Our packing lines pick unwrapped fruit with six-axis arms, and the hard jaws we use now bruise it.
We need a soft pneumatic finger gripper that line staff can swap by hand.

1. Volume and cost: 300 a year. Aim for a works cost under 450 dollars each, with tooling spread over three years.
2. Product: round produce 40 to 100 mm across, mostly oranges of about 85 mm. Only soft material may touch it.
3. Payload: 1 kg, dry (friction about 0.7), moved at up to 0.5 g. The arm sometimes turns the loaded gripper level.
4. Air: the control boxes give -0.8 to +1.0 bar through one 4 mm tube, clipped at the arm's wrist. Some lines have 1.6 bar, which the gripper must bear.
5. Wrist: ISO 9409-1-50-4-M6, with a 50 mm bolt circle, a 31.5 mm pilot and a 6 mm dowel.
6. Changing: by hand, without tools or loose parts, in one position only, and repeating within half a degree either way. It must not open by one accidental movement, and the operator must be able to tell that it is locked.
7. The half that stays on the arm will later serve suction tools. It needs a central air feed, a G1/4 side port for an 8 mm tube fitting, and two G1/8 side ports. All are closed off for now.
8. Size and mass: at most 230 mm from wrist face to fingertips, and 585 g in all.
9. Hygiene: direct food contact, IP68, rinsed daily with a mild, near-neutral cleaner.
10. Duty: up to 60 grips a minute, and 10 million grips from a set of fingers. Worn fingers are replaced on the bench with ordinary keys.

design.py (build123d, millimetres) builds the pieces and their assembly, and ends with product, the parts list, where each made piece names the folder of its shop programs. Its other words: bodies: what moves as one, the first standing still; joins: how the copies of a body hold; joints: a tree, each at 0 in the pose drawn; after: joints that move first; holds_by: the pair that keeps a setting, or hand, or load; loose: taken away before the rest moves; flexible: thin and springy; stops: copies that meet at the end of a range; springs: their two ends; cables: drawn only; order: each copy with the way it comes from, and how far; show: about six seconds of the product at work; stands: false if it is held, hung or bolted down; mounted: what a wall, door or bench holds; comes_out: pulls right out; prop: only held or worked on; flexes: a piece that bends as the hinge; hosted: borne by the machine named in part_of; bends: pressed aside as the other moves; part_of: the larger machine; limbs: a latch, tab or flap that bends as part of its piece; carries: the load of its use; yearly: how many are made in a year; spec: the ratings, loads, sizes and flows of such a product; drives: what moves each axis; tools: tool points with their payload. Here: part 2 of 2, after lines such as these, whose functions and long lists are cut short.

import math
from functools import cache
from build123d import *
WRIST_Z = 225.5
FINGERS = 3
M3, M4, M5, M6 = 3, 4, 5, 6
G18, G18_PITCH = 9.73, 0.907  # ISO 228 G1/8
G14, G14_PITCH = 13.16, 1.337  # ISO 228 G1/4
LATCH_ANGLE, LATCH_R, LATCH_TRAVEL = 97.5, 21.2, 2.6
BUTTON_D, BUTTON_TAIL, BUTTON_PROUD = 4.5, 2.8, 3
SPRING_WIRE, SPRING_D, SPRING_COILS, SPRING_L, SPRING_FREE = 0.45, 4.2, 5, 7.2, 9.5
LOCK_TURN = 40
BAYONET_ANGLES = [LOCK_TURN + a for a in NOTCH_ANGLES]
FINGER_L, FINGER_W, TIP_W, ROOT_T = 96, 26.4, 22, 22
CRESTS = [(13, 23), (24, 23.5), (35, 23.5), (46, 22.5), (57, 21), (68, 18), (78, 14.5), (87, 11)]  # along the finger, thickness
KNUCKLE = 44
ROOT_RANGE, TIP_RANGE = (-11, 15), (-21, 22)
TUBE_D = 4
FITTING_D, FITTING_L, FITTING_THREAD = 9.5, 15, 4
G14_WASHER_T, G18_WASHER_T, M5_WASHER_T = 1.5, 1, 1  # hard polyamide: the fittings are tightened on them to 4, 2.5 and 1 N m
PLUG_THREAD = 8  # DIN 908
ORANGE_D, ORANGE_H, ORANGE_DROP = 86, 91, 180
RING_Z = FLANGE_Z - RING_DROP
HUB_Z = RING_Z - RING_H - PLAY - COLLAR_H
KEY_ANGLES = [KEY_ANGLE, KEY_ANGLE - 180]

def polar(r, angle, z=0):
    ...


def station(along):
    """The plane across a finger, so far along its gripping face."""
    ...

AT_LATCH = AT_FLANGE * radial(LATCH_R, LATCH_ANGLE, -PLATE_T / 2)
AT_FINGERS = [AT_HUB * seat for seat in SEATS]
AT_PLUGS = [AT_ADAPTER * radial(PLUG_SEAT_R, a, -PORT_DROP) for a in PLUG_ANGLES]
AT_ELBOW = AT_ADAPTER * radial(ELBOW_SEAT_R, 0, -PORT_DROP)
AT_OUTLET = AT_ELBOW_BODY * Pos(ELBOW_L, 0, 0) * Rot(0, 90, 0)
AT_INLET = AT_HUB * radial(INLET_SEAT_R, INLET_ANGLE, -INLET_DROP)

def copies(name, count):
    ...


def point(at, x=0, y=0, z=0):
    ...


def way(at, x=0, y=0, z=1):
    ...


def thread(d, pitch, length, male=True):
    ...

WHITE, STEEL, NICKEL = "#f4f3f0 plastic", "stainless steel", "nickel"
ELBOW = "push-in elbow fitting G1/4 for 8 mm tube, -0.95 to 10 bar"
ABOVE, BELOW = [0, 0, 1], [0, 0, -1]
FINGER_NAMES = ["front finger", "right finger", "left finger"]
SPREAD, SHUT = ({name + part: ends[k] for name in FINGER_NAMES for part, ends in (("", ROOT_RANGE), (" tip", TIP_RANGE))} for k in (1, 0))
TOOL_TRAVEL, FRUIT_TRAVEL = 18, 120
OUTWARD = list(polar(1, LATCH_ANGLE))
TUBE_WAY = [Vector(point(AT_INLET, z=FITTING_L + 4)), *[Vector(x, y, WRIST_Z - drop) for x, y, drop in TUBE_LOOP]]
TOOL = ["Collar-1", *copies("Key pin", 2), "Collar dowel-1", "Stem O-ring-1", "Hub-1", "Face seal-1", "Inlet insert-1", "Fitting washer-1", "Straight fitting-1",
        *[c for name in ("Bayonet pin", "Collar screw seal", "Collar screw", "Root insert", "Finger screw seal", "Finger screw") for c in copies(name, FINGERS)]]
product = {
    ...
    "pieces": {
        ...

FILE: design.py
        "Screw plug": {"bought": "screw plug G1/8 with hexagon socket, nickel-plated", "material": "brass CW617N", "finish": NICKEL, "threads": thread(G18, G18_PITCH, PLUG_THREAD)},
        "Elbow base": {"bought": ELBOW, "material": "brass CW617N", "finish": NICKEL, "threads": thread(G14, G14_PITCH, 8)},
        "Elbow body": {"bought": ELBOW, "material": "PBT-GF30", "finish": "#1c1c22 plastic"},
        "Swivel seal": {"bought": ELBOW, "material": "rubber NBR", "finish": "black rubber"},
        "Tube seal": {"bought": ELBOW, "material": "rubber NBR", "finish": "black rubber"},
        "Elbow sleeve": {"bought": ELBOW, "material": "stainless steel 304", "finish": NICKEL},
        "Release ring": {"bought": ELBOW, "material": "acetal (POM)", "finish": "#2f86e0 plastic"},
        "Blanking plug": {"bought": "blanking plug for 8 mm push-in fittings", "material": "PP", "finish": "#1c1a18 plastic"},
        "Straight fitting": {"bought": "straight push-in fitting M5 for 4 mm tube, with inner hexagon, -0.95 to 10 bar", "material": "brass CW617N", "finish": NICKEL, "threads": thread(M5, 0.8, FITTING_THREAD + 1)},
        "Orange": {"bought": "orange", "prop": True, "finish": "#f28a1a plastic", "grams": 330},
    },
    "bodies": {
        "wrist side": ["Adapter-1"], "lock ring": ["Lock ring-1"], "latch": ["Release button-1", "Latch pin-1"], "tool": TOOL, "fruit": ["Orange-1"],
        **{name: [finger] for name, finger in zip(FINGER_NAMES, copies("Finger", FINGERS))},
    },
    "joins": [
        ["Wrist dowel-1", "Adapter-1", "press"],
        *[[c, "Adapter-1", "press"] for c in copies("Bolt sleeve", 4)],
        # The knurled inserts are melted in, not pressed cold
        *[[c, "Adapter-1", "press"] for c in (*copies("Threaded insert", 3), *copies("Plug insert", 2), "Elbow insert-1")],
        ["Inlet insert-1", "Hub-1", "press"],
        ["Retaining ring-1", "Coupling flange-1", "snap"],  # it is wound into its groove
        # The elbow comes whole: its body swivels, its release ring slides, and its collet grips the blanking plug
        ["Elbow body-1", "Elbow base-1", "press"],
        ["Elbow sleeve-1", "Elbow body-1", "press"],
        ["Release ring-1", "Elbow sleeve-1", "press"],
        ["Blanking plug-1", "Release ring-1", "press"],
        ["Latch pin-1", "Release button-1", "press"],
        ["Flange dowel-1", "Coupling flange-1", "press"],
        # The key pins cross only the wall of the suction feed, which the fingers' air never reaches; 9 mm of press fit shut it
        *[[c, "Collar-1", "press"] for c in (*copies("Bayonet pin", len(BAYONET_ANGLES)), *copies("Key pin", 2), "Collar dowel-1")],
    ],
    "joints": [
        {"name": "latch", "type": "slide", "on": "wrist side", "moves": "latch", "at": point(AT_LATCH), "axis": way(AT_LATCH, z=-1), "range": [0, LATCH_TRAVEL]},
        # Shutting the greased ring takes 1.4 N m, or 23 N on each of two lugs; with the tool off, the wave spring lifts it by its play
        {"name": "lock", "type": "hinge", "on": "wrist side", "moves": "lock ring", "at": [0, 0, RING_Z], "axis": ABOVE, "range": [0, LOCK_TURN],
         "after": {"latch": LATCH_TRAVEL}, "holds_by": ["Latch pin-1", "Lock ring-1"]},
        # With the ring open the O-ring holds the tool for the first 2 mm; further out it lies in the hand, so one that has missed its notches cannot seem to be held
        {"name": "tool change", "type": "slide", "on": "wrist side", "moves": "tool", "at": [0, 0, HUB_Z], "axis": BELOW, "range": [0, TOOL_TRAVEL],
         "after": {"latch": LATCH_TRAVEL, "lock": LOCK_TURN}, "comes_out": True, "holds_by": ["Coupling O-ring-1", "Collar-1"]},
        *[{"name": name, "type": "hinge", "on": "tool", "moves": name, "at": point(at, y=ROOT_T / 2), "axis": way(at, 1, 0, 0), "range": list(ROOT_RANGE), "flexes": finger}
          for name, at, finger in zip(FINGER_NAMES, AT_FINGERS, copies("Finger", FINGERS))],
        {"name": "fruit", "type": "slide", "on": "wrist side", "moves": "fruit", "at": [0, 0, WRIST_Z - ORANGE_DROP], "axis": way(AT_INLET), "range": [0, FRUIT_TRAVEL], "loose": True, "after": SPREAD},
    ],
    "limbs": [{"name": f"{name} tip", "of": finger, "box": [[-FINGER_W, -FINGER_L, -FINGER_L], [FINGER_W, FINGER_W, station(KNUCKLE).origin.Z]],
               "at": point(at * station(KNUCKLE).location, y=9, z=-3), "axis": way(at, 1, 0, 0), "range": list(TIP_RANGE)}
              for name, at, finger in zip(FINGER_NAMES, AT_FINGERS, copies("Finger", FINGERS))],
    # At 1.0 bar a finger presses with 3.8 N, 90 mm out: 0.34 N m at its root and 0.16 N m at its knuckle. The peak is at 1.6 bar.
    "drives": [{"joint": name, "by": [insert, finger], "rated": 0.34, "peak": 0.58, "speed": 500}
               for name, insert, finger in zip(FINGER_NAMES, copies("Root insert", FINGERS), copies("Finger", FINGERS))],
    "tools": [{"on": "Hub-1", "at": [0, 0, WRIST_Z - ORANGE_DROP], "payload_kg": 1}],
    "carries": [{"on": ["Hub-1"], "newtons": 30}, {"on": copies("Finger", FINGERS), "newtons": 15}],  # three times the payload; the payload at 0.5 g
    "stops": [{"joint": "lock", "at": at, "between": ["Lock ring-1", "Latch pin-1"]} for at in (0, LOCK_TURN)]
             + [{"joint": "latch", "at": at, "between": ["Latch pin-1", "Coupling flange-1"]} for at in (0, LATCH_TRAVEL)]
             + [{"joint": "tool change", "at": 0, "between": ["Collar-1", "Coupling flange-1"]}],
    "bends": [["Wave spring-1", "Lock ring-1"]],
    "springs": [{"copy": "Latch spring-1", "from": ["wrist side", point(AT_LATCH, z=-BUTTON_TAIL - SPRING_L)], "to": ["latch", point(AT_LATCH, z=-BUTTON_TAIL)]}],
    # Supply: air only, -0.8 to +1.0 bar, from a control box off the tool (24 V, 0.5 A, 4 to 7 bar; the robot's safe output cuts its valves).
    # It opens the fingers with -0.3 bar; at -0.8 their folds lie on one another. A box for 1.6 bar serves wet goods and fast moves.
    # The tube feeds the straight fitting, the hub's chamber, and through three equal channels and the root inserts all fingers at once.
    # Its far end is clipped to the arm's wrist; it is pulled from the fitting when the tool is changed.
    # The tool has no motor, brake, encoder, sensor or board. The adapter's ports feed suction tools through the coupling, and are plugged.
    "cables": [{"d": TUBE_D, "finish": "#2a74dc plastic", "through": [
        ["tool", point(AT_INLET, z=M5_WASHER_T + 4), way(AT_INLET)],
        ["tool", point(AT_INLET, z=M5_WASHER_T + FITTING_L + 1), way(AT_INLET)],
        *[["wrist side", list(at), list((ahead - behind).normalized())] for behind, at, ahead in zip(TUBE_WAY, TUBE_WAY[1:], TUBE_WAY[2:] + TUBE_WAY[-1:])]]}],
    "order": [
        {"put": ["Adapter-1"]},
        {"put": ["Wrist dowel-1"], "from": ABOVE, "travel": 20},
        {"put": copies("Bolt sleeve", 4), "from": ABOVE, "travel": 20},
        {"put": copies("Threaded insert", 3), "from": BELOW, "travel": 10},
        *[{"put": [f"{name}-{k + 1}"], "from": way(at), "travel": 15} for k, at in enumerate(AT_PLUGS) for name in ("Plug insert", "Plug washer", "Screw plug")],
        {"put": ["Elbow insert-1"], "from": way(AT_ELBOW), "travel": 15},
        {"put": ["Elbow washer-1"], "from": way(AT_ELBOW), "travel": 10},
        {"put": ["Elbow base-1", "Swivel seal-1", "Elbow body-1", "Tube seal-1", "Elbow sleeve-1", "Release ring-1"], "from": way(AT_ELBOW), "travel": 20},
        {"put": ["Blanking plug-1"], "from": way(AT_OUTLET), "travel": 25},
        {"put": copies("Wrist washer", 4), "from": BELOW, "travel": 30},
        {"put": copies("Wrist bolt", 4), "from": BELOW, "travel": 55},
        {"group": "coupling", "steps": [
            {"put": ["Coupling flange-1"]},
            {"put": ["Flange dowel-1"], "from": ABOVE, "travel": 12},
            {"put": ["Latch spring-1"], "from": OUTWARD, "travel": 25},
            {"put": ["Release button-1"], "from": OUTWARD, "travel": 18},
            {"put": ["Latch pin-1"], "from": ABOVE, "travel": 18},
            {"put": ["Lock ring-1"], "from": BELOW, "travel": 30},
            {"put": ["Wave spring-1"], "from": BELOW, "travel": 25},
            {"put": ["Retaining ring-1"], "from": BELOW, "travel": 25},
            {"put": ["Coupling O-ring-1"], "from": BELOW, "travel": 15},
            {"put": ["Pilot O-ring-1"], "from": ABOVE, "travel": 10}]},
        {"put": ["@coupling"], "from": BELOW, "travel": 20},
        {"put": copies("Flange screw", 3), "from": BELOW, "travel": 35},
        {"group": "gripper", "steps": [
            {"put": ["Hub-1"]},
            {"put": ["Inlet insert-1"], "from": way(AT_INLET), "travel": 20},
            *[step for k, at in enumerate(AT_FINGERS) for step in (
                # The finger stands in a nest under its shoulder, and the wetted insert goes in nose first
                {"group": FINGER_NAMES[k], "steps": [{"put": [f"Finger-{k + 1}"]}, {"put": [f"Root insert-{k + 1}"], "from": way(at), "travel": 20}]},
                {"put": [f"@{FINGER_NAMES[k]}"], "from": way(at, z=-1), "travel": 15},
                {"put": [f"Finger screw seal-{k + 1}"], "from": way(at), "travel": 30},
                {"put": [f"Finger screw-{k + 1}"], "from": way(at), "travel": 55})],
            {"put": ["Face seal-1"], "from": ABOVE, "travel": 8},
            {"group": "collar", "steps": [
                {"put": ["Collar-1"]},
                {"put": ["Collar dowel-1"], "from": BELOW, "travel": 12},
                {"put": ["Stem O-ring-1"], "from": BELOW, "travel": 8},
                *[{"put": [f"Key pin-{k + 1}"], "from": list(polar(1, a)), "travel": 15} for k, a in enumerate(KEY_ANGLES)],
                *[{"put": [f"Bayonet pin-{k + 1}"], "from": list(polar(1, a)), "travel": 12} for k, a in enumerate(BAYONET_ANGLES)]]},
            {"put": ["@collar"], "from": ABOVE, "travel": 10},
            {"put": copies("Collar screw seal", FINGERS), "from": BELOW, "travel": 35},
            {"put": copies("Collar screw", FINGERS), "from": BELOW, "travel": 45},
            {"put": ["Fitting washer-1"], "from": way(AT_INLET), "travel": 15},
            {"put": ["Straight fitting-1"], "from": way(AT_INLET), "travel": 20}]},  # last, since it covers one collar screw
        {"put": ["@gripper"], "from": BELOW, "travel": 25},  # the lock ring is open for this step, and is then turned shut
        {"put": ["Orange-1"], "from": BELOW, "travel": 90},
    ],
    "show": [
        {"move": SPREAD, "seconds": 0.6},
        {"move": {"fruit": FRUIT_TRAVEL}, "seconds": 0.7},
        {"move": SHUT, "seconds": 0.7},
        {"move": {"latch": LATCH_TRAVEL}, "seconds": 0.2},
        {"move": {"lock": LOCK_TURN}, "seconds": 0.4},
        {"move": {"tool change": TOOL_TRAVEL}, "seconds": 0.4},
        {"move": {"tool change": 0}, "seconds": 0.4},
        {"move": {"lock": 0}, "seconds": 0.4},
        {"move": {"latch": 0}, "seconds": 0.2},
        {"move": SPREAD, "seconds": 0.7},
        {"move": {"fruit": 0}, "seconds": 0.8},
        {"move": dict.fromkeys(SPREAD, 0), "seconds": 0.9},
    ],
    "spec": {
        "grams": 585,
        "ip": 68,
        "mates": [["Adapter-1", "PCD 50"]],
        "loads": [{"in": "Hub-1", "bar": 1.6}, {"on": "Hub-1", "newtons": 10, "way": [1, 0, 0], "at": [0, 0, WRIST_Z - ORANGE_DROP]}],  # the payload, sideways
        "flows": [{"of": "air", "bar": 1, "in": point(AT_INLET, z=FITTING_L), "out": point(at * station(CRESTS[2][0]).location, y=8), "bore": 2.5, "open": {name: 0}}
                  for at, name in zip(AT_FINGERS, FINGER_NAMES)],
    },
}
